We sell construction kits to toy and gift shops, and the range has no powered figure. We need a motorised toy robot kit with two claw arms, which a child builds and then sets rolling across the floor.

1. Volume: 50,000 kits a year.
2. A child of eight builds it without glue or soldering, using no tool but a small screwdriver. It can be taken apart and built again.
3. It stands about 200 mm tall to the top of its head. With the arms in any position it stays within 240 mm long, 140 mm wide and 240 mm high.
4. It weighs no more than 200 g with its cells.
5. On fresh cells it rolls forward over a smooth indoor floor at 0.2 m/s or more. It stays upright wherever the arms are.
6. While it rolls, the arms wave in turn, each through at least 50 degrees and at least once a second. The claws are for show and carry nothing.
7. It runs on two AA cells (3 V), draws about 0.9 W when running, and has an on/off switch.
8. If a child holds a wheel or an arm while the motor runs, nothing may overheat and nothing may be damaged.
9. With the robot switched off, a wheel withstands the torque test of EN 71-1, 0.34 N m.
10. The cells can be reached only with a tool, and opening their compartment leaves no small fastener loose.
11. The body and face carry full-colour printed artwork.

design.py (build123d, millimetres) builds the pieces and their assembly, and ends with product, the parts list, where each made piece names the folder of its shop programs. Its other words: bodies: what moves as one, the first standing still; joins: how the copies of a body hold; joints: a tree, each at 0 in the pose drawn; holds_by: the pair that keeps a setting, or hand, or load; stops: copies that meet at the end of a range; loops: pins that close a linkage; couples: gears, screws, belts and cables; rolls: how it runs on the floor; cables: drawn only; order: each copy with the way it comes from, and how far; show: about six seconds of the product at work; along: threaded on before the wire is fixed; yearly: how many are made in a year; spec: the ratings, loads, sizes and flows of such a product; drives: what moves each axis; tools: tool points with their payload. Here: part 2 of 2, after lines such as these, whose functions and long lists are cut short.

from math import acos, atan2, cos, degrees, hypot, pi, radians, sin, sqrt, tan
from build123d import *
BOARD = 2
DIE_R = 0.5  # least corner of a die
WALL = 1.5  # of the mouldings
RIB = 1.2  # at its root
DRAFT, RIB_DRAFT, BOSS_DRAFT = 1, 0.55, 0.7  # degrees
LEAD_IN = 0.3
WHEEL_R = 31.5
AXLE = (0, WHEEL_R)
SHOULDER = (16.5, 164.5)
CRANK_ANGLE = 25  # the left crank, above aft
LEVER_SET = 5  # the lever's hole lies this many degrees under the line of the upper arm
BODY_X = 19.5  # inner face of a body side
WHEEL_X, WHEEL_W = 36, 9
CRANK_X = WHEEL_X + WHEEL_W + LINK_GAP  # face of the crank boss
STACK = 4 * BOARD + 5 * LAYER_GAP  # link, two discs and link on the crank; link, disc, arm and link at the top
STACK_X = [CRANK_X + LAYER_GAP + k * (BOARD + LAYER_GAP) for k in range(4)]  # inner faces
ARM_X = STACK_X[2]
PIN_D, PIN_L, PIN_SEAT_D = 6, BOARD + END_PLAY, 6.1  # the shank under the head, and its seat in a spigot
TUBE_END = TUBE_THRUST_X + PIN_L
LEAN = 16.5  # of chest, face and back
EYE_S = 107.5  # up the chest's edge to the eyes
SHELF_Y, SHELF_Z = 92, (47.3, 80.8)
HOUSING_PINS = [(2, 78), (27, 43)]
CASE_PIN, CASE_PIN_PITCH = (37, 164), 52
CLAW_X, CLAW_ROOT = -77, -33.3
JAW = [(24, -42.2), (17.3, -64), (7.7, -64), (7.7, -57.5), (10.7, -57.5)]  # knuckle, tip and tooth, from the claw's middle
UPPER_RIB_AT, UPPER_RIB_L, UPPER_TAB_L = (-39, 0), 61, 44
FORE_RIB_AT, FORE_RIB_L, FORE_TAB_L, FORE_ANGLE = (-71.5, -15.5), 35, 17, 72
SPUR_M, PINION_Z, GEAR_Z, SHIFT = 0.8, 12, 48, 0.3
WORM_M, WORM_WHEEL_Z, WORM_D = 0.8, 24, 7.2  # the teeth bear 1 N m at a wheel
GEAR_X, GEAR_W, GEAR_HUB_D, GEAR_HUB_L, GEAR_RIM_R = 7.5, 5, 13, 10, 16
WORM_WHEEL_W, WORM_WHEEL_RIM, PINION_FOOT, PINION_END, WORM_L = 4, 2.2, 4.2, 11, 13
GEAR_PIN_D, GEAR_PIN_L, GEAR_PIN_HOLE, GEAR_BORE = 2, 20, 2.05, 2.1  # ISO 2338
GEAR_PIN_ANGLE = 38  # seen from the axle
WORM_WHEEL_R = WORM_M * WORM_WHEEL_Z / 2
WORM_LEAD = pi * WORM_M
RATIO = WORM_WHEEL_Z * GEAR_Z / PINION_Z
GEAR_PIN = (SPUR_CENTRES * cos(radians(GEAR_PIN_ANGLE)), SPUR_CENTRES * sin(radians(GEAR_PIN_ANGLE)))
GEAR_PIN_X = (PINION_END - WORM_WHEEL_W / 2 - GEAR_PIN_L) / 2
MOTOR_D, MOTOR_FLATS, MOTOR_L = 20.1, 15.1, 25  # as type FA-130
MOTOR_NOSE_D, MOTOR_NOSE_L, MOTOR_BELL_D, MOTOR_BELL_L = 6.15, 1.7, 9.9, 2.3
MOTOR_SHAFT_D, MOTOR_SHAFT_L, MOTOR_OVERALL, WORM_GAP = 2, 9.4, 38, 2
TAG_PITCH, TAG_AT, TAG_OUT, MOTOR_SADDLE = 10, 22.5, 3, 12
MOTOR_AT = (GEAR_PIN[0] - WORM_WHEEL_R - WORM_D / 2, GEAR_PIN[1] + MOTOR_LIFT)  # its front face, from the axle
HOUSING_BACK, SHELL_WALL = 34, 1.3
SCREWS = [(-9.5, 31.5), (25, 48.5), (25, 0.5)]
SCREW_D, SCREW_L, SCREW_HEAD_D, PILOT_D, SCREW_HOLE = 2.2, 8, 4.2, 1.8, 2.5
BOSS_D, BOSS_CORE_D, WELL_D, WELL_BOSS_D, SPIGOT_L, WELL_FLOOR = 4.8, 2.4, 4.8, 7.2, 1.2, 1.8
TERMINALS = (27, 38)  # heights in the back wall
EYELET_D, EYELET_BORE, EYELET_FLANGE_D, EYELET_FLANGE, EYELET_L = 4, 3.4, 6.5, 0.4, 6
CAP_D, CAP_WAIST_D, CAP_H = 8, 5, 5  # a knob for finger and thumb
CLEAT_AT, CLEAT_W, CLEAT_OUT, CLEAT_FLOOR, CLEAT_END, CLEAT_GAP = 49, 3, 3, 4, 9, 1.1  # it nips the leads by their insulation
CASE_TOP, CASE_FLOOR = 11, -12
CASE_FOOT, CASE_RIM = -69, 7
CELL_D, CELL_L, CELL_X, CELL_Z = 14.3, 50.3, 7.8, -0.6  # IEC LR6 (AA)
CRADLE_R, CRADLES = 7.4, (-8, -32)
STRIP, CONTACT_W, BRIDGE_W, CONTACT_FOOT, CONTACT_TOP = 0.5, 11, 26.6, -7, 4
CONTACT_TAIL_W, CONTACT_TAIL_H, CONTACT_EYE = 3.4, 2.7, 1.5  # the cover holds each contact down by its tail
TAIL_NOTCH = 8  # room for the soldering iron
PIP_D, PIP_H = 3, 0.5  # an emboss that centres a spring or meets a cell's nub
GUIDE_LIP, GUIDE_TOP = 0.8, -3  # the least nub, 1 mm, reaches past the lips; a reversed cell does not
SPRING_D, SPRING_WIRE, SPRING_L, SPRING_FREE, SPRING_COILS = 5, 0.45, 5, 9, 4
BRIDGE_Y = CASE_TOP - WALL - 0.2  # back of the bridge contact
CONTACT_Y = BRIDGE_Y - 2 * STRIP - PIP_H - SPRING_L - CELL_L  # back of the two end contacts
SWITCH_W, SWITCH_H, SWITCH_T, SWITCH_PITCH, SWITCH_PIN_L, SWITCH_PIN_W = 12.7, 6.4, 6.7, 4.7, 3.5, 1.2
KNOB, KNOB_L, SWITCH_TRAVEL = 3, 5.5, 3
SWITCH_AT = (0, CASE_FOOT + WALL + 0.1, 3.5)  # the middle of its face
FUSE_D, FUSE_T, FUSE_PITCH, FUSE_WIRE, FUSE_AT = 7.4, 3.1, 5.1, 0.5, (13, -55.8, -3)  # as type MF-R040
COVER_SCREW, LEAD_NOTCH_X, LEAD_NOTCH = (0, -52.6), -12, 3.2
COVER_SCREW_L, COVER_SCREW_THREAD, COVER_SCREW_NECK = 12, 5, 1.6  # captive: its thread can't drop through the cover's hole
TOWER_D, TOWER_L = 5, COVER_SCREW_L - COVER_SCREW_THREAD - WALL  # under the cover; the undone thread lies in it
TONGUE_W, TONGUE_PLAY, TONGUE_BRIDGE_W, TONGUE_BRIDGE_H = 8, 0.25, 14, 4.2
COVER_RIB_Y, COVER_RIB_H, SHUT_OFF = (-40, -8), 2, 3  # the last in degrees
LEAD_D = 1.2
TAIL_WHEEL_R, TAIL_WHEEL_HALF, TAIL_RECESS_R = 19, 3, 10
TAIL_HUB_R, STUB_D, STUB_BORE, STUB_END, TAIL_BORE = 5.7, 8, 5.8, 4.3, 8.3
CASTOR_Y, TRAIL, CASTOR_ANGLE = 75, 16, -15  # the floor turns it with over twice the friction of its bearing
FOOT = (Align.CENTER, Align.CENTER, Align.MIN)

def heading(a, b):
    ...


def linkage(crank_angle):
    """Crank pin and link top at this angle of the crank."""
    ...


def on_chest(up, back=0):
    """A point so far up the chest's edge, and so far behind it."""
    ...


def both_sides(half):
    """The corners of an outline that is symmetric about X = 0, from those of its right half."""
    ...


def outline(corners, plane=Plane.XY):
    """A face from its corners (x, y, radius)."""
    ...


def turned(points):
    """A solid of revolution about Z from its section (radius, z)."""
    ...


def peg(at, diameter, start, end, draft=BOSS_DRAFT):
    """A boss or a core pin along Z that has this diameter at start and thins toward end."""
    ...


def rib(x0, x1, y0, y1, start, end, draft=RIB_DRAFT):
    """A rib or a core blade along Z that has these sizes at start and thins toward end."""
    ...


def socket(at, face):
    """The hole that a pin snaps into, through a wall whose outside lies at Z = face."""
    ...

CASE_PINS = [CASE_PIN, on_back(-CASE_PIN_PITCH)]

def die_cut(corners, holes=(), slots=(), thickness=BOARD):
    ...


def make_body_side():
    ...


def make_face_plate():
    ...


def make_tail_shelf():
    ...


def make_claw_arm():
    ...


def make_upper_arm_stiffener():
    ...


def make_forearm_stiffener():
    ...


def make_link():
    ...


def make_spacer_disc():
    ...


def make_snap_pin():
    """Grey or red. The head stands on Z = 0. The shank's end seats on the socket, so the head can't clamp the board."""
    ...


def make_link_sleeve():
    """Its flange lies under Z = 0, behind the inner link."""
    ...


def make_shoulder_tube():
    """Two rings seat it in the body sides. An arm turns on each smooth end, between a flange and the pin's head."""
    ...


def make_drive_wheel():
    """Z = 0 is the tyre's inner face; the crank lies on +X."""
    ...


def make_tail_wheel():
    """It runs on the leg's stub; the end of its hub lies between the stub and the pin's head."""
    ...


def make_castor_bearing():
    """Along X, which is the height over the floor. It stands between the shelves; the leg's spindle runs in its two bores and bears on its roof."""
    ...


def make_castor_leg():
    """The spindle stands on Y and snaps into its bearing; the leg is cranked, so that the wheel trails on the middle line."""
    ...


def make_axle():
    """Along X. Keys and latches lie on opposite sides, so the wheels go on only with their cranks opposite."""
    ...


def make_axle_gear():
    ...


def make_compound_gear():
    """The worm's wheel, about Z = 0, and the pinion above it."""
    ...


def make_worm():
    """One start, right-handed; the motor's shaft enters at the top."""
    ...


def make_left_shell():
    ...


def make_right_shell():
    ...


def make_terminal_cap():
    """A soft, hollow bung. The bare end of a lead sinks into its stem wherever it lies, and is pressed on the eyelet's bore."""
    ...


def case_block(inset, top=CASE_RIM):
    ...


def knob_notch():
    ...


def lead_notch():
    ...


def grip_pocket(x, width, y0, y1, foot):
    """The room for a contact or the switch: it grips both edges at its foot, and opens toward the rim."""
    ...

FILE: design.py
def make_battery_case():
    floor, inner = CASE_FLOOR + WALL, BODY_X - WALL / 2
    with BuildPart() as part:
        add(case_block(0))
        add(case_block(WALL), mode=Mode.SUBTRACT)
        # the bridge that the cover's tongue goes under
        add(rib(-TONGUE_BRIDGE_W / 2, TONGUE_BRIDGE_W / 2, CASE_TOP - WALL, CASE_TOP, CASE_RIM, CASE_RIM + TONGUE_BRIDGE_H))
        add(rib(-TONGUE_W / 2 - TONGUE_PLAY, TONGUE_W / 2 + TONGUE_PLAY, CASE_TOP - 2 * WALL, CASE_TOP + 1, CASE_RIM, CASE_RIM + WALL + TONGUE_PLAY, 0), mode=Mode.SUBTRACT)
        # cradles for the cells
        for y in CRADLES:
            add(rib(-inner, inner, y - RIB / 2, y + RIB / 2, floor, CELL_Z - 0.5))
            with Locations(*[Plane((way * CELL_X, y, CELL_Z + CRADLE_R - CELL_D / 2), z_dir=(0, 1, 0)) for way in (-1, 1)]):
                Cylinder(CRADLE_R, 2 * RIB, mode=Mode.SUBTRACT)
        # the wall before the switch, and the guides that grip the contacts' edges
        add(rib(-inner, inner, CONTACT_Y - WALL + 0.1, CONTACT_Y + 0.1, floor, CASE_RIM - 0.1))
        for x, width, back, way in ((0, BRIDGE_W, BRIDGE_Y, -1), (CELL_X, CONTACT_W, CONTACT_Y, 1), (-CELL_X, CONTACT_W, CONTACT_Y, 1)):
            for edge in (x - width / 2, x + width / 2):
                add(rib(edge - RIB, edge + RIB, back - way * WALL / 2, back + way * (STRIP + PIP_H + GUIDE_LIP), floor, GUIDE_TOP))
            add(grip_pocket(x, width, back, back + way * STRIP, CONTACT_FOOT), mode=Mode.SUBTRACT)
        for way in (-1, 1):
            add(rib(way * CELL_X - TAIL_NOTCH / 2, way * CELL_X + TAIL_NOTCH / 2, CONTACT_Y - 2 * WALL, CONTACT_Y + STRIP, CASE_RIM, CONTACT_TOP - 0.5, SHUT_OFF), mode=Mode.SUBTRACT)
        # the switch's pocket
        x, y, z = SWITCH_AT
        for way in (-1, 1):
            add(rib(x + way * (SWITCH_W / 2 - 1), x + way * (SWITCH_W / 2 + RIB), CASE_FOOT + WALL / 2, y + SWITCH_H + RIB, floor, z + SWITCH_T / 2 - 1.5))
        add(grip_pocket(x, SWITCH_W, y, y + SWITCH_H, z - SWITCH_T / 2), mode=Mode.SUBTRACT)
        add(rib(x - SWITCH_W / 2 + 0.8, x + SWITCH_W / 2 - 0.8, y + 1, y + SWITCH_H + 2 * RIB, CASE_RIM, z - SWITCH_T / 2 + 0.5), mode=Mode.SUBTRACT)
        add(knob_notch(), mode=Mode.SUBTRACT)
        add(lead_notch(), mode=Mode.SUBTRACT)
        # the fork that the fuse stands in
        x, y, z = FUSE_AT
        half = FUSE_T / 2 + 0.2
        add(rib(x - half - 2, inner, y - RIB / 2, y + RIB / 2, floor, z - 0.5))
        add(rib(x - half, x + half, y - RIB, y + RIB, z, z - FUSE_D / 2, DRAFT), mode=Mode.SUBTRACT)
        # the boss for the cover's screw
        top = CASE_RIM - TOWER_L
        bottom = top - COVER_SCREW_THREAD - 1
        add(peg(COVER_SCREW, BOSS_D + 0.4, floor, top))
        add(rib(-RIB, RIB, COVER_SCREW[1] + BOSS_D / 2 - 0.6, CONTACT_Y - WALL / 2, floor, top - 0.5))
        add(peg(COVER_SCREW, PILOT_D, top, bottom), mode=Mode.SUBTRACT)
        add(peg(COVER_SCREW, BOSS_CORE_D + 0.2, CASE_FLOOR, bottom - RIB), mode=Mode.SUBTRACT)
        for way in (-1, 1):
            for y in (0, -CASE_PIN_PITCH):
                add(Rot(0, way * 90, 0) * socket((0, y), BODY_X), mode=Mode.SUBTRACT)
    return part.part


def make_battery_cover():
    edge, end = BODY_X - 0.4, CASE_TOP - WALL - 0.2
    with BuildPart() as part:
        extrude(outline(both_sides([(edge, CASE_FOOT, 2), (edge, end, 1), (TONGUE_W / 2, end, 0), (TONGUE_W / 2, CASE_TOP, 0.8)])), WALL)
        for way in (-1, 1):  # ribs that locate it between the walls
            add(rib(way * (BODY_X - WALL - 0.2), way * (BODY_X - WALL - 0.2 - RIB), *COVER_RIB_Y, 0, -COVER_RIB_H, DRAFT))
        # the maker drives the screw through the tight hole once; from then on its neck slides there
        add(peg(COVER_SCREW, TOWER_D, 0, -TOWER_L))
        add(peg(COVER_SCREW, SCREW_HOLE + 0.2, -TOWER_L, 0), mode=Mode.SUBTRACT)
        add(peg(COVER_SCREW, PILOT_D, 0, WALL, 0), mode=Mode.SUBTRACT)
    return part.part


CONTACT_TAIL = [(CONTACT_TAIL_W / 2, CONTACT_TOP - 0.6, 0.3), (CONTACT_TAIL_W / 2, CONTACT_TOP + CONTACT_TAIL_H, 1)]
CONTACT_OUTLINE = both_sides([(CONTACT_W / 2, CONTACT_FOOT, 0.8), (CONTACT_W / 2, CONTACT_TOP - 0.6, DIE_R), *CONTACT_TAIL])
EYE_Z = CONTACT_TOP + CONTACT_TAIL_H - CONTACT_TAIL_W / 2
CONTACT_HOLES = [((0, EYE_Z), CONTACT_EYE)]
BRIDGE_OUTLINE = both_sides([(BRIDGE_W / 2, CONTACT_FOOT, 0.8), (BRIDGE_W / 2, CONTACT_TOP - 0.6, DIE_R), *CONTACT_TAIL])
CONTACT_PIPS, BRIDGE_PIPS = [(0, CELL_Z)], [(way * CELL_X, CELL_Z) for way in (-1, 1)]


def contact(corners, pips):
    with BuildPart() as part:
        add(die_cut(corners, CONTACT_HOLES, thickness=STRIP))
        for z, mode in ((STRIP, Mode.ADD), (0, Mode.SUBTRACT)):
            with Locations(*[(*at, z) for at in pips]):
                Cone(PIP_D / 2 + PIP_H, PIP_D / 2, PIP_H, align=FOOT, mode=mode)
    return part.part


def make_end_contact():
    return contact(CONTACT_OUTLINE, CONTACT_PIPS)


def make_bridge_contact():
    return contact(BRIDGE_OUTLINE, BRIDGE_PIPS)


def make_cell_spring():
    with BuildPart() as part:
        Cylinder(SPRING_D / 2, SPRING_L, align=FOOT)
        Cylinder(SPRING_D / 2 - SPRING_WIRE, SPRING_L, align=FOOT, mode=Mode.SUBTRACT)
    return part.part


# ================================================================ bought
def make_motor():
    """The front face lies on Z = 0, and the two tags stand out of the flat on +Y."""
    with BuildPart() as part:
        with BuildSketch():
            Circle(MOTOR_D / 2)
            Rectangle(MOTOR_D + 1, MOTOR_FLATS, mode=Mode.INTERSECT)
        extrude(amount=-MOTOR_L)
        add(peg((0, 0), MOTOR_NOSE_D, 0, MOTOR_NOSE_L, 0))
        add(peg((0, 0), MOTOR_BELL_D, -MOTOR_L, -MOTOR_L - MOTOR_BELL_L, 0))
        with Locations(*[(way * TAG_PITCH / 2, MOTOR_FLATS / 2, -TAG_AT) for way in (-1, 1)]):
            Box(2, 2 * TAG_OUT, 0.4)
        add(peg((0, 0), MOTOR_SHAFT_D + 0.05, MOTOR_NOSE_L, -MOTOR_L - MOTOR_BELL_L, 0), mode=Mode.SUBTRACT)
        add(peg((0, 0), 13, -2, -MOTOR_L + 4, 0), mode=Mode.SUBTRACT)
    return part.part


def make_motor_rotor():
    with BuildPart() as part:
        add(peg((0, 0), MOTOR_SHAFT_D, MOTOR_SHAFT_L, MOTOR_SHAFT_L - MOTOR_OVERALL, 0))
        add(peg((0, 0), 12.4, -2.2, -MOTOR_L + 4.2, 0))
    return part.part


def make_capacitor():
    """A ceramic disc whose two legs end at Z = 0."""
    with BuildPart() as part:
        with Locations(Plane((0, 0, 6), z_dir=(0, 1, 0))):
            Cylinder(2.5, 2.4)
        for way in (-1, 1):
            x = way * TAG_PITCH / 2
            with BuildLine(Plane.XZ) as leg:
                FilletPolyline((x, 0), (x, 2), (way * 1.2, 5), radius=1)
            with BuildSketch(Plane((x, 0, 0))):
                Circle(0.25)
            sweep(path=leg.line)
    return part.part


def make_fuse():
    """In the battery case's coordinates: one leg lies across the plus contact's tail, the other along the switch's outer pin."""
    x, y, z = FUSE_AT
    upper, lower = y + FUSE_PITCH / 2, y - FUSE_PITCH / 2
    level, behind = SWITCH_AT[2] + (SWITCH_PIN_W + FUSE_WIRE) / 2, CONTACT_Y - FUSE_WIRE / 2
    pin_x, pin_root = SWITCH_AT[0] + SWITCH_PITCH, SWITCH_AT[1] + SWITCH_H
    legs = [
        [(x, upper, z + 2), (x, upper, level), (CELL_X + CONTACT_TAIL_W / 2 + 0.7, behind, level), (CELL_X - CONTACT_TAIL_W / 2, behind, level)],
        [(x, lower, z + 2), (x, lower, level), (pin_x, pin_root + SWITCH_PIN_L + 1, level), (pin_x, pin_root + 0.2, level)],
    ]
    with BuildPart() as part:
        with Locations(Plane(FUSE_AT, z_dir=(1, 0, 0))):
            Cylinder(FUSE_D / 2, FUSE_T)
        for points in legs:
            with BuildLine() as leg:
                FilletPolyline(*points, radius=1)
            with BuildSketch(Plane(points[0])):
                Circle(FUSE_WIRE / 2)
            sweep(path=leg.line)
    return part.part


def make_eyelet():
    """The outer flange stands on Z = 0; the housing's wall lies between the two."""
    r, flange, inner = EYELET_D / 2, EYELET_FLANGE_D / 2, -SHELL_WALL - 0.2
    return turned([
        (EYELET_BORE / 2 + LEAD_IN, EYELET_FLANGE), (EYELET_BORE / 2, EYELET_FLANGE - LEAD_IN), (EYELET_BORE / 2, -EYELET_L), (r, -EYELET_L), (r, inner - EYELET_FLANGE), (flange, inner - EYELET_FLANGE),
        (flange, inner), (r, inner), (r, 0), (flange, 0), (flange, EYELET_FLANGE),
    ])


def make_switch():
    """Its face lies on Y = 0, its three pins point to +Y."""
    with BuildPart() as part:
        add(rib(-SWITCH_W / 2, SWITCH_W / 2, 0, SWITCH_H, -SWITCH_T / 2, SWITCH_T / 2, 0))
        with Locations(*[(k * SWITCH_PITCH, SWITCH_H + SWITCH_PIN_L / 2, 0) for k in (-1, 0, 1)]):
            Box(0.8, SWITCH_PIN_L, SWITCH_PIN_W)
        travel = (KNOB + SWITCH_TRAVEL) / 2
        add(rib(-travel, travel, 0, 0.6, -KNOB / 2 - 0.1, KNOB / 2 + 0.1, 0), mode=Mode.SUBTRACT)
        add(rib(-travel - 2.1, travel + 2.1, 0.6, 3.2, -2.55, 2.55, 0), mode=Mode.SUBTRACT)
    return part.part


def make_switch_slider():
    with BuildPart() as part:
        add(rib(-KNOB / 2, KNOB / 2, -KNOB_L, 0.65, -KNOB / 2, KNOB / 2, 0))
        add(rib(-KNOB / 2 - 2, KNOB / 2 + 2, 0.65, 3.15, -2.5, 2.5, 0))
    return part.part


def make_cell():
    r = CELL_D / 2
    return turned([(0, 0), (r - 0.4, 0), (r, 0.5), (r, CELL_L - 1.7), (r - 0.4, CELL_L - 1.2), (2.55, CELL_L - 1.2), (2.55, CELL_L), (0, CELL_L)])


def make_gear_pin():
    r = GEAR_PIN_D / 2
    return turned([(0, 0), (r - 0.2, 0), (r, 0.2), (r, GEAR_PIN_L - 0.2), (r - 0.2, GEAR_PIN_L), (0, GEAR_PIN_L)])


def pan_head_screw(shank):
    """shank: its section from the tip up to the head, which stands on Z = 0."""
    head = SCREW_HEAD_D / 2
    with BuildPart() as part:
        add(turned([*shank, (head, 0), (head, 1.06), (1.4, 1.83), (0, 1.83)]))
        with Locations((0, 0, 0.85)):
            for angle in (0, 90):
                Box(2.2, 0.5, 1, align=FOOT, rotation=(0, 0, angle), mode=Mode.SUBTRACT)
    return part.part


def make_screw():
    r = SCREW_D / 2
    return pan_head_screw([(0, -SCREW_L), (0.2, -SCREW_L), (r, 1.76 - SCREW_L), (r, 0)])


def make_cover_screw():
    r, neck, tip, start = SCREW_D / 2, COVER_SCREW_NECK / 2, -COVER_SCREW_L, COVER_SCREW_THREAD - COVER_SCREW_L
    return pan_head_screw([(0, tip), (r - 0.4, tip), (r, tip + 0.5), (r, start), (neck, start), (neck, 0)])


# ================================================================ places
def side(x, at=(0, 0), angle=0, way=1):
    """At x across the robot and at (y, z), turned about the cross axis; the piece's Z points to the left, or with way = -1 to the right."""
    return Plane((x, *at), x_dir=(0, cos(radians(angle)), sin(radians(angle))), z_dir=(way, 0, 0)).location


def layer(way, x, at=(0, 0), angle=0):
    """A piece of board whose inner face lies x from the middle, on the left (1) or the right (-1)."""
    return side(x if way > 0 else -x - BOARD, at, angle)


def stiffener(way, at, angle, outward):
    """Square to the arm and in its slot, with the strip outside or inside it."""
    up = way * outward
    face = ARM_X + BOARD if outward > 0 else ARM_X
    return side(way * face, SHOULDER, ARM_ANGLE[way]) * Pos(*at) * Rot(0, 0, angle) * Rot(up * 90, 0, 0) * Pos(0, 0, -BOARD / 2)


def point(place, *at):
    return list((place * Pos(*at)).position)


def toward(place, *way):
    return list((place * Pos(*way)).position - place.position)


WAYS = (1, -1)
CRANKS = {1: CRANK_ANGLE, -1: CRANK_ANGLE + 180}
CRANK_PIN = {way: linkage(CRANKS[way])[0] for way in WAYS}
LINK_TOP = {way: linkage(CRANKS[way])[1] for way in WAYS}
ARM_ANGLE = {way: heading(SHOULDER, LINK_TOP[way]) + LEVER_SET for way in WAYS}
LINK_ANGLE = {way: heading(CRANK_PIN[way], LINK_TOP[way]) for way in WAYS}

HOUSING = side(0, AXLE)
PINION_AT = (GEAR_PIN[0], GEAR_PIN[1] + WHEEL_R)
MOTOR_FACE = (0, MOTOR_AT[0], MOTOR_AT[1] + WHEEL_R)
MOTOR = Plane(MOTOR_FACE, x_dir=(0, 1, 0), z_dir=(0, 0, -1)).location
WORM_FOOT = MOTOR_FACE[2] - WORM_GAP - WORM_L
# each tooth stands in a gap of its mate
PINION_ANGLE = GEAR_PIN_ANGLE + 180 - (180 - (GEAR_PIN_ANGLE - CRANK_ANGLE) * GEAR_Z) / PINION_Z
WORM_ANGLE = 90 - 360 * (PINION_AT[1] - WORM_WHEEL_R * radians(PINION_ANGLE - 180) - WORM_FOOT) / WORM_LEAD
EYELETS = [Plane((0, HOUSING_BACK + 0.05, WHEEL_R + height), x_dir=(1, 0, 0), z_dir=(0, 1, 0)).location for height in TERMINALS]
CASE = Plane((0, *CASE_PIN), x_dir=(-1, 0, 0), z_dir=(0, cos(radians(LEAN)), sin(radians(LEAN)))).location
UP_CASE, DOWN_CASE = Rot(-90, 0, 0), Rot(90, 0, 0)
SWITCH = CASE * Pos(*SWITCH_AT)
FACE = Plane((0, *on_chest(EYE_S, BOARD)), x_dir=(1, 0, 0), z_dir=(0, -cos(radians(LEAN)), sin(radians(LEAN)))).location
CASTOR = Pos(0, CASTOR_Y, 0) * Rot(0, 0, CASTOR_ANGLE) * side(0)
TAIL_HUB = CASTOR * Pos(TRAIL, TAIL_WHEEL_R)

if __name__ == "__main__":
    body_side, claw_arm, link, spacer_disc = make_body_side(), make_claw_arm(), make_link(), make_spacer_disc()
    upper_stiffener, fore_stiffener = make_upper_arm_stiffener(), make_forearm_stiffener()
    grey_pin, red_pin, link_sleeve, drive_wheel = make_snap_pin(), make_snap_pin(), make_link_sleeve(), make_drive_wheel()
    screw, eyelet, terminal_cap, cell = make_screw(), make_eyelet(), make_terminal_cap(), make_cell()
    end_contact, cell_spring, tail_shelf = make_end_contact(), make_cell_spring(), make_tail_shelf()
    assembly = Compound(children=[
        HOUSING * make_left_shell(),  # Left shell-1
        HOUSING * make_right_shell(),  # Right shell-1
        *[side(-SPIGOT_L - WELL_FLOOR, (y, z + WHEEL_R), way=-1) * screw for y, z in SCREWS],  # Screw
        MOTOR * make_motor(),  # Motor-1
        MOTOR * make_motor_rotor(),  # Motor rotor-1
        MOTOR * Pos(0, MOTOR_FLATS / 2 + 1.3, 0.2 - TAG_AT) * make_capacitor(),  # Capacitor-1
        Pos(0, MOTOR_AT[0], WORM_FOOT) * Rot(0, 0, WORM_ANGLE) * make_worm(),  # Worm-1
        side(GEAR_PIN_X, PINION_AT) * make_gear_pin(),  # Gear pin-1
        side(0, PINION_AT, PINION_ANGLE) * make_compound_gear(),  # Compound gear-1
        side(GEAR_X, AXLE, CRANK_ANGLE) * make_axle_gear(),  # Axle gear-1
        Pos(0, *AXLE) * Rot(CRANK_ANGLE, 0, 0) * make_axle(),  # Axle-1
        *[place * eyelet for place in EYELETS],  # Terminal eyelet
        *[place * Pos(0, 0, EYELET_FLANGE) * terminal_cap for place in EYELETS],  # Terminal cap
        CASE * make_battery_case(),  # Battery case-1
        CASE * Pos(0, 0, CASE_RIM) * make_battery_cover(),  # Battery cover-1
        CASE * Pos(*COVER_SCREW, CASE_RIM + WALL) * make_cover_screw(),  # Cover screw-1
        CASE * Pos(0, BRIDGE_Y, 0) * DOWN_CASE * make_bridge_contact(),  # Bridge contact-1
        *[CASE * Pos(way * CELL_X, CONTACT_Y, 0) * Rot(0, 0, 180) * DOWN_CASE * end_contact for way in WAYS],  # End contact
        CASE * Pos(CELL_X, BRIDGE_Y - STRIP, CELL_Z) * DOWN_CASE * cell_spring,  # Cell spring-1
        CASE * Pos(-CELL_X, CONTACT_Y + STRIP, CELL_Z) * UP_CASE * cell_spring,  # Cell spring-2
        CASE * Pos(CELL_X, BRIDGE_Y - STRIP - SPRING_L, CELL_Z) * DOWN_CASE * cell,  # Cell-1
        CASE * Pos(-CELL_X, CONTACT_Y + STRIP + SPRING_L, CELL_Z) * UP_CASE * cell,  # Cell-2
        SWITCH * make_switch(),  # Switch-1
        SWITCH * Pos(-SWITCH_TRAVEL / 2, 0, 0) * make_switch_slider(),  # Switch slider-1
        CASE * make_fuse(),  # Fuse-1
        *[layer(way, BODY_X) * body_side for way in WAYS],  # Body side
        FACE * make_face_plate(),  # Face plate-1
        *[Pos(0, SHELF_Y, z - BOARD / 2) * tail_shelf for z in SHELF_Z],  # Tail shelf
        Pos(0, *SHOULDER) * Rot(90, 0, 0) * make_shoulder_tube(),  # Shoulder tube-1
        *[side(way * (BODY_X + PIN_L), at, 60, way) * grey_pin for way in WAYS for at in HOUSING_PINS + CASE_PINS],  # Grey pin
        *[side(way * TUBE_END, SHOULDER, -20, way) * grey_pin for way in WAYS],  # Grey pin
        Plane((0, CASTOR_Y, 0), x_dir=(0, 0, 1), z_dir=(0, 1, 0)).location * make_castor_bearing(),  # Castor bearing-1
        CASTOR * make_castor_leg(),  # Castor leg-1
        TAIL_HUB * make_tail_wheel(),  # Tail wheel-1
        TAIL_HUB * Pos(0, 0, STUB_END + PIN_L) * Rot(0, 0, -75) * grey_pin,  # Grey pin-11
        *[side(way * WHEEL_X, AXLE, CRANKS[way], way) * drive_wheel for way in WAYS],  # Drive wheel
        *[layer(way, ARM_X, SHOULDER, ARM_ANGLE[way]) * claw_arm for way in WAYS],  # Claw arm
        *[stiffener(way, UPPER_RIB_AT, 0, 1) * upper_stiffener for way in WAYS],  # Upper arm stiffener
        *[stiffener(way, FORE_RIB_AT, FORE_ANGLE, -1) * fore_stiffener for way in WAYS],  # Forearm stiffener
        *[layer(way, x, CRANK_PIN[way], LINK_ANGLE[way]) * link for way in WAYS for x in STACK_X[::3]],  # Link
        *[layer(way, x, CRANK_PIN[way]) * spacer_disc for way in WAYS for x in STACK_X[1:3]],  # Spacer disc
        *[layer(way, STACK_X[1], LINK_TOP[way]) * spacer_disc for way in WAYS],  # Spacer disc
        *[side(way * (CRANK_X + STACK), CRANK_PIN[way], 62, way) * red_pin for way in WAYS],  # Red pin
        *[side(way * (CRANK_X + STACK), LINK_TOP[way], 10, way) * red_pin for way in WAYS],  # Red pin
        *[side(way * CRANK_X, LINK_TOP[way], 0, way) * link_sleeve for way in WAYS],  # Link sleeve
    ])

BLUE, STONE, WHITE = "#0a7aae plastic", "#b3afa5 plastic", "#f0eef0 plastic"
GREY, RED, BLACK, NATURAL = "#8d979b plastic", "#d9261f plastic", "#1f1f20 plastic", "#f2f0e6 plastic"
MOTOR_NAME = "DC motor 130 size, 3 V 1 W, 9000 rpm free, 4 mN m stalled, knurled shaft"
SWITCH_NAME = "slide switch SS-12D10, 2 A"


def made(folder, material, finish):
    return {"folder": folder, "material": material, "finish": finish}


def across(x, at):
    return {"at": [x, *at], "axis": [1, 0, 0]}


def lead(colour, *points):
    return {"d": LEAD_D, "finish": f"{colour} plastic", "through": [["frame", at, way] for at, way in points]}


def in_case(at, way):
    return point(CASE, *at), toward(CASE, *way)


def in_cleat(x):
    return [([x, CLEAT_Y, CLEAT_Z + way * CLEAT_W / 2], DOWN) for way in (1, -1)]


def put(*copies, way=None, travel=30):
    return {"put": list(copies), "from": way, "travel": travel} if way else {"put": list(copies)}


LEFT, RIGHT, UP, DOWN, AFT = [1, 0, 0], [-1, 0, 0], [0, 0, 1], [0, 0, -1], [0, 1, 0]
BEHIND_CASE = toward(CASE, 0, 0, 1)
PIN_TIP = SWITCH_AT[1] + SWITCH_H + SWITCH_PIN_L
NOTCH_Z = CASE_RIM - LEAD_NOTCH / 2
TAG_X, TAG_Z = MOTOR_FLATS / 2 + TAG_OUT, MOTOR_FACE[2] + TAG_AT
TERMINAL_Z = [WHEEL_R + height for height in TERMINALS]
EYELET_TAIL = HOUSING_BACK - EYELET_L + 1
CLEAT_Y, CLEAT_Z = HOUSING_BACK + CLEAT_GAP / 2 - 0.1, WHEEL_R + CLEAT_AT
STALL_TORQUE, RUNNING_TORQUE = 0.0026, 0.0009  # N m at the motor; stalled, at the 1 A that cells and fuse let through
MOTOR_RPM, EFFICIENCY = 7000, 0.35  # at 0.3 A; of the greased worm and spur stages together


def limb_steps(n, way):
    """The builder's steps for the wheel, arm and links of one side. Each piece of board goes on a spigot, and the pins come last."""
    out, inward = ([way, 0, 0], [-way, 0, 0])
    return [
        put(f"Drive wheel-{n}", way=out),
        put(f"Link-{2 * n - 1}", way=out),
        put(f"Spacer disc-{2 * n - 1}", way=out),
        put(f"Spacer disc-{2 * n}", way=out),
        put(f"Link sleeve-{n}", way=inward, travel=11),
        put(f"Spacer disc-{4 + n}", way=out),
        {"group": f"arm {n}", "steps": [put(f"Claw arm-{n}"), put(f"Upper arm stiffener-{n}", way=out, travel=12), put(f"Forearm stiffener-{n}", way=inward, travel=12)]},
        put(f"@arm {n}", way=out),
        put(f"Grey pin-{8 + n}", way=out, travel=15),
        put(f"Link-{2 * n}", way=out),
        put(f"Red pin-{n}", way=out),
        put(f"Red pin-{n + 2}", way=out),
    ]


product = {
    "name": "Clawbot motorised toy robot kit",
    "yearly": 50000,
    "pieces": {
        "Body side": made("body_side", "foam", BLUE),
        "Face plate": made("face_plate", "foam", BLUE),
        "Tail shelf": made("tail_shelf", "foam", WHITE),
        "Claw arm": made("claw_arm", "foam", STONE),
        "Upper arm stiffener": made("upper_arm_stiffener", "foam", STONE),
        "Forearm stiffener": made("forearm_stiffener", "foam", STONE),
        "Link": made("link", "foam", STONE),
        "Spacer disc": made("spacer_disc", "foam", WHITE),
        "Grey pin": made("snap_pin", "PP", GREY),
        "Red pin": made("snap_pin", "PP", RED),
        "Link sleeve": made("link_sleeve", "ABS", RED),
        "Shoulder tube": made("shoulder_tube", "ABS", RED),
        "Castor bearing": made("castor_bearing", "acetal (POM)", RED),
        "Castor leg": made("castor_leg", "ABS", RED),
        "Tail wheel": made("tail_wheel", "PP", RED),
        "Drive wheel": made("drive_wheel", "ABS", BLACK),
        "Left shell": made("left_shell", "ABS", GREY),
        "Right shell": made("right_shell", "ABS", GREY),
        "Battery case": made("battery_case", "ABS", GREY),
        "Battery cover": made("battery_cover", "ABS", GREY),
        "Terminal cap": made("terminal_cap", "TPE", BLACK),
        "Axle": made("axle", "acetal (POM)", "#c3c8c8 plastic"),
        "Axle gear": made("axle_gear", "acetal (POM)", NATURAL),
        "Compound gear": made("compound_gear", "PA6", NATURAL),
        "Worm": made("worm", "acetal (POM)", NATURAL),
        "End contact": made("end_contact", "brass C260", "nickel"),
        "Bridge contact": made("bridge_contact", "brass C260", "nickel"),
        "Cell spring": made("cell_spring", "spring steel", "nickel"),
        "Motor": {"bought": MOTOR_NAME, "finish": "zinc steel", "grams": 11},
        "Motor rotor": {"bought": MOTOR_NAME, "finish": "steel", "grams": 6},
        "Capacitor": {"bought": "ceramic disc capacitor 100 nF 50 V", "finish": "#c98a3a plastic", "grams": 0.2},
        "Switch": {"bought": SWITCH_NAME, "finish": "zinc steel", "grams": 1.2},
        "Switch slider": {"bought": SWITCH_NAME, "finish": BLACK, "grams": 0.2},
        "Fuse": {"bought": "resettable PTC fuse MF-R040, holds 0.4 A, trips at 0.8 A", "finish": "#d9b43a plastic", "grams": 0.3},
        "Terminal eyelet": {"bought": "brass terminal eyelet 4 x 6, two flanges", "finish": "brass", "material": "brass C260", "grams": 0.3},
        "Cell": {"bought": "CELL AA", "grams": 23},
        "Gear pin": {"bought": "ISO2338 2x20"},
        "Screw": {"bought": "TAPPING 2.2x8"},
        "Cover screw": {"bought": "captive pan-head screw for plastics 2.2 x 12, neck 1.6 x 7", "finish": "zinc steel", "grams": 0.3,
                        "threads": [{"male": True, "d": SCREW_D, "pitch": -1, "from": [0, 0, COVER_SCREW_THREAD - COVER_SCREW_L], "to": [0, 0, -COVER_SCREW_L]}]},
    },
    "bodies": {
        "frame": ["Left shell-1"],
        "axle": ["Axle-1", "Axle gear-1", "Drive wheel-1", "Drive wheel-2", "Red pin-1", "Red pin-2"],
        "compound gear": ["Compound gear-1"],
        "rotor": ["Motor rotor-1", "Worm-1"],
        **{f"{hand} arm": [f"Claw arm-{n}", f"Upper arm stiffener-{n}", f"Forearm stiffener-{n}", f"Link sleeve-{n}", f"Red pin-{n + 2}"] for n, hand in ((1, "left"), (2, "right"))},
        **{f"{hand} link": [f"Link-{2 * n - 1}", f"Link-{2 * n}", f"Spacer disc-{2 * n - 1}", f"Spacer disc-{2 * n}", f"Spacer disc-{4 + n}"] for n, hand in ((1, "left"), (2, "right"))},
        "castor": ["Castor leg-1", "Grey pin-11"],
        "tail wheel": ["Tail wheel-1"],
        "slider": ["Switch slider-1"],
    },

    "joins": [
        ["Worm-1", "Motor rotor-1", "press"], ["Capacitor-1", "Motor-1", "solder"],
        ["Axle gear-1", "Axle-1", "press"], ["Switch-1", "Battery case-1", "press"], ["Bridge contact-1", "Battery case-1", "press"],
        ["Cell spring-1", "Bridge contact-1", "solder"], ["Cell spring-2", "End contact-2", "solder"],
        ["Fuse-1", "End contact-1", "solder"], ["Fuse-1", "Switch-1", "solder"],
        ["Grey pin-11", "Castor leg-1", "snap"],
        ["Castor leg-1", "Castor bearing-1", "snap"],
        *[[f"Grey pin-{k + 1}", piece, "snap"] for k, piece in enumerate(["Left shell-1"] * 2 + ["Battery case-1"] * 2 + ["Right shell-1"] * 2 + ["Battery case-1"] * 2)],
        *[[f"Grey pin-{k + 1}", f"Body side-{k // 4 + 1}", "press"] for k in range(8)],
        *[join for n in (1, 2) for join in (
            [f"End contact-{n}", "Battery case-1", "press"], [f"Terminal cap-{n}", f"Terminal eyelet-{n}", "press"],
            *[[piece, f"Body side-{n}", "press"] for piece in ("Face plate-1", "Shoulder tube-1")],
            [f"Grey pin-{8 + n}", "Shoulder tube-1", "snap"], [f"Drive wheel-{n}", "Axle-1", "snap"],
            *[[f"{piece}-{n}", f"Claw arm-{n}", "press"] for piece in ("Upper arm stiffener", "Forearm stiffener", "Link sleeve")],
            *[[piece, f"Body side-{n}", "press"] for piece in ("Tail shelf-1", "Tail shelf-2")], ["Castor bearing-1", f"Tail shelf-{n}", "press"],
            [f"Red pin-{n}", f"Drive wheel-{n}", "snap"], [f"Red pin-{n + 2}", f"Link sleeve-{n}", "snap"],
        )],
    ],
    "joints": [
        {"name": "axle", "type": "hinge", "on": "frame", "moves": "axle", **across(0, AXLE)},
        {"name": "compound gear", "type": "hinge", "on": "frame", "moves": "compound gear", **across(0, PINION_AT)},
        {"name": "motor", "type": "hinge", "on": "frame", "moves": "rotor", "at": list(MOTOR_FACE), "axis": UP},
        *[joint for way, hand in ((1, "left"), (-1, "right")) for joint in (
            {"name": f"{hand} crank pin", "type": "hinge", "on": "axle", "moves": f"{hand} link", **across(way * (ARM_X + BOARD / 2), CRANK_PIN[way])},
            {"name": f"{hand} shoulder", "type": "hinge", "on": "frame", "moves": f"{hand} arm", **across(way * (ARM_X + BOARD / 2), SHOULDER)},
        )],
        {"name": "castor swivel", "type": "hinge", "on": "frame", "moves": "castor", "at": [0, CASTOR_Y, SHELF_Z[0]], "axis": UP},
        {"name": "tail wheel", "type": "hinge", "on": "castor", "moves": "tail wheel", "at": point(TAIL_HUB, 0, 0, 0), "axis": toward(TAIL_HUB, 0, 0, 1)},
        {"name": "switch", "type": "slide", "on": "frame", "moves": "slider", "at": point(SWITCH, 0, 2, 0), "axis": toward(SWITCH, 1, 0, 0), "range": [0, SWITCH_TRAVEL], "holds_by": ["Switch slider-1", "Switch-1"]},
    ],
    "stops": [{"joint": "switch", "at": at, "between": ["Switch slider-1", "Switch-1"]} for at in (0, SWITCH_TRAVEL)],
    "loops": [{"between": [f"{hand} link", f"{hand} arm"], **across(way * (ARM_X + BOARD / 2), LINK_TOP[way])} for way, hand in ((1, "left"), (-1, "right"))],
    "couples": [
        {"follows": "compound gear", "drive": "axle", "ratio": -GEAR_Z / PINION_Z, "between": ["Compound gear-1", "Axle gear-1"]},
        {"follows": "motor", "drive": "compound gear", "ratio": WORM_WHEEL_Z, "between": ["Worm-1", "Compound gear-1"]},
    ],
    "drives": [{"joint": "axle", "by": ["Motor-1", "Motor rotor-1"], "rated": round(RUNNING_TORQUE * RATIO * EFFICIENCY, 3), "peak": round(STALL_TORQUE * RATIO * EFFICIENCY, 3), "speed": round(6 * MOTOR_RPM / RATIO)}],
    # The jaws are fixed: the claws wave, and carry nothing.
    "tools": [{"on": f"Claw arm-{n}", "at": point(layer(way, ARM_X, SHOULDER, ARM_ANGLE[way]), CLAW_X, JAW[1][1], BOARD / 2), "payload_kg": 0} for n, way in enumerate(WAYS, 1)],
    "rolls": {"along": [0, -1, 0], "wheels": [["axle", "Drive wheel-1", "Drive wheel-2"], ["tail wheel", "Tail wheel-1"]], "driven_by": "axle"},
    # One rail: 3 V from two AA cells in series; 0.3 A running, 1 A stalled. There is no board, brake or sensor.
    # The fuse trips on a stall down to 2.4 V; what it may let pass, 0.8 A, is 1.4 W in the motor.
    # Plus contact > fuse > switch (2 A, the only stop; off as drawn) > upper terminal > motor, with 100 nF across its tags > lower terminal > minus contact.
    # The leads are 0.14 mm2, soldered but for the far ends of the battery case's two.
    # The builder lays those in the cleat, and traps their bare ends under the caps, which pull out again; they are drawn to the flanges
    # The two are knotted together inside their notch, so that a pull spares the solder; the knot is not drawn
    "cables": [
        lead("red", in_case((SWITCH_AT[0], PIN_TIP - 0.8, SWITCH_AT[2] + SWITCH_PIN_W / 2), (-1, 0, 0.6)), in_case((SWITCH_AT[0] - SWITCH_W / 2, PIN_TIP - 0.8, NOTCH_Z), (-1, 0, 0)),
             in_case((LEAD_NOTCH_X + 0.7, CASE_FOOT + 3, NOTCH_Z), (0, -1, 0)), in_case((LEAD_NOTCH_X + 0.7, CASE_FOOT - 3, NOTCH_Z), (0, -1, 0)),
             ([8, 44, CLEAT_Z + 11], [-0.2, -1, -0.2]), *in_cleat(CLEAT_FLOOR + 0.8), ([CAP_WAIST_D / 2 + 0.6, HOUSING_BACK + 1, TERMINAL_Z[1]], [-1, 0, -0.6])),
        lead("black", in_case((-CELL_X, CONTACT_Y, EYE_Z), (0, -1, 0)),
             in_case((LEAD_NOTCH_X - 0.7, CASE_FOOT + 3, NOTCH_Z), (0, -1, 0)), in_case((LEAD_NOTCH_X - 0.7, CASE_FOOT - 3, NOTCH_Z), (0, -1, 0)),
             ([10, 44, CLEAT_Z + 11], [-0.2, -1, -0.2]), *in_cleat(CLEAT_FLOOR + 2.2), ([7, HOUSING_BACK + 1.5, TERMINAL_Z[0] + 7], DOWN),
             ([CAP_WAIST_D / 2 + 0.6, HOUSING_BACK + 1, TERMINAL_Z[0]], [-1, 0, -0.6])),
        lead("red", ([TAG_X, MOTOR_AT[0] + TAG_PITCH / 2, TAG_Z], [0.3, 1, 0]), ([10, 22, TAG_Z - 2], [-0.4, 1, -0.2]), ([EYELET_D / 2, EYELET_TAIL, TERMINAL_Z[1]], RIGHT)),
        lead("black", ([TAG_X, MOTOR_AT[0] - TAG_PITCH / 2, TAG_Z], [0.6, 0.5, -0.6]), ([13, 14, TAG_Z - 8], [0, 1, -0.3]), ([EYELET_D / 2, EYELET_TAIL, TERMINAL_Z[0]], RIGHT)),
    ],
    "order": [
        # by the maker: the motor module
        put("Right shell-1"),
        put("Gear pin-1", way=LEFT),
        {"group": "motor", "steps": [put("Motor-1", "Motor rotor-1"), put("Worm-1", way=DOWN, travel=12), put("Capacitor-1", way=LEFT, travel=10)]},
        put("@motor", way=LEFT),
        put("Compound gear-1", way=LEFT),
        {"group": "axle", "steps": [put("Axle-1"), put("Axle gear-1", way=LEFT, travel=45)]},
        put("@axle", way=LEFT, travel=60),
        put("Terminal eyelet-1", "Terminal eyelet-2", way=LEFT),
        put("Left shell-1", way=LEFT, travel=50),  # once the leads are soldered, and teeth and journals greased
        put("Screw-1", "Screw-2", "Screw-3", way=RIGHT),
        # by the maker: the battery case; springs, fuse and leads are soldered in a jig, away from the plastic
        {"group": "bridge", "steps": [put("Bridge contact-1"), put("Cell spring-1", way=toward(CASE, 0, -1, 0), travel=8)]},
        {"group": "minus", "steps": [put("End contact-2"), put("Cell spring-2", way=toward(CASE, 0, 1, 0), travel=8)]},
        {"group": "plus", "steps": [put("Fuse-1"), put("End contact-1", way=toward(CASE, 0, 1, 0), travel=8), put("Switch-1", "Switch slider-1", way=toward(CASE, 0, -1, 0), travel=8)]},
        {"group": "case", "steps": [put("Battery case-1"), put("@bridge", way=BEHIND_CASE), put("@minus", way=BEHIND_CASE), put("@plus", way=BEHIND_CASE)]},
        # by the builder
        put("Body side-2", way=RIGHT),
        put("Grey pin-5", "Grey pin-6", way=RIGHT, travel=15),
        put("@case", way=LEFT, travel=50),
        put("Grey pin-7", "Grey pin-8", way=RIGHT, travel=15),
        put("Terminal cap-1", "Terminal cap-2", way=AFT, travel=12),
        {"group": "tail", "steps": [put("Castor bearing-1"), put("Tail shelf-1", way=DOWN, travel=10), put("Tail shelf-2", way=UP, travel=10)]},
        put("@tail", way=LEFT, travel=60),
        put("Shoulder tube-1", way=LEFT, travel=60),
        put("Body side-1", way=LEFT, travel=40),
        put("Grey pin-1", "Grey pin-2", "Grey pin-3", "Grey pin-4", way=LEFT, travel=15),
        put("Face plate-1", way=toward(FACE, 0, 0, 1), travel=15),
        {"group": "castor", "steps": [put("Castor leg-1"), put("Tail wheel-1", way=toward(CASTOR, 0, 0, 1), travel=15), put("Grey pin-11", way=toward(CASTOR, 0, 0, 1), travel=15)]},
        put("@castor", way=DOWN, travel=60),
        *limb_steps(1, 1),
        *limb_steps(2, -1),
        put("Cell-1", "Cell-2", way=BEHIND_CASE),
        {"put": ["Battery cover-1"], "path": [toward(CASE, 0, -1.8, 0), toward(CASE, 0, 0, 15)]},
        put("Cover screw-1", way=BEHIND_CASE, travel=15),  # it comes in the cover, drawn back into its tower
    ],
    "show": [
        {"move": {"switch": SWITCH_TRAVEL}, "seconds": 0.4},
        {"move": {"axle": 45, "castor swivel": -CASTOR_ANGLE}, "seconds": 0.4, "steady": True},
        {"move": {"axle": 1080}, "seconds": 4.8, "steady": True},
        {"move": {"switch": 0}, "seconds": 0.4},
    ],
    # The load is a child twisting a wheel against the worm: the torque test of EN 71-1.
    "spec": {"grams": 160, "size": [None, None, 200], "volts": 3, "watts": 0.9, "rpm": MOTOR_RPM, "loads": [{"joint": "axle", "newton_metres": 0.34}]},
}
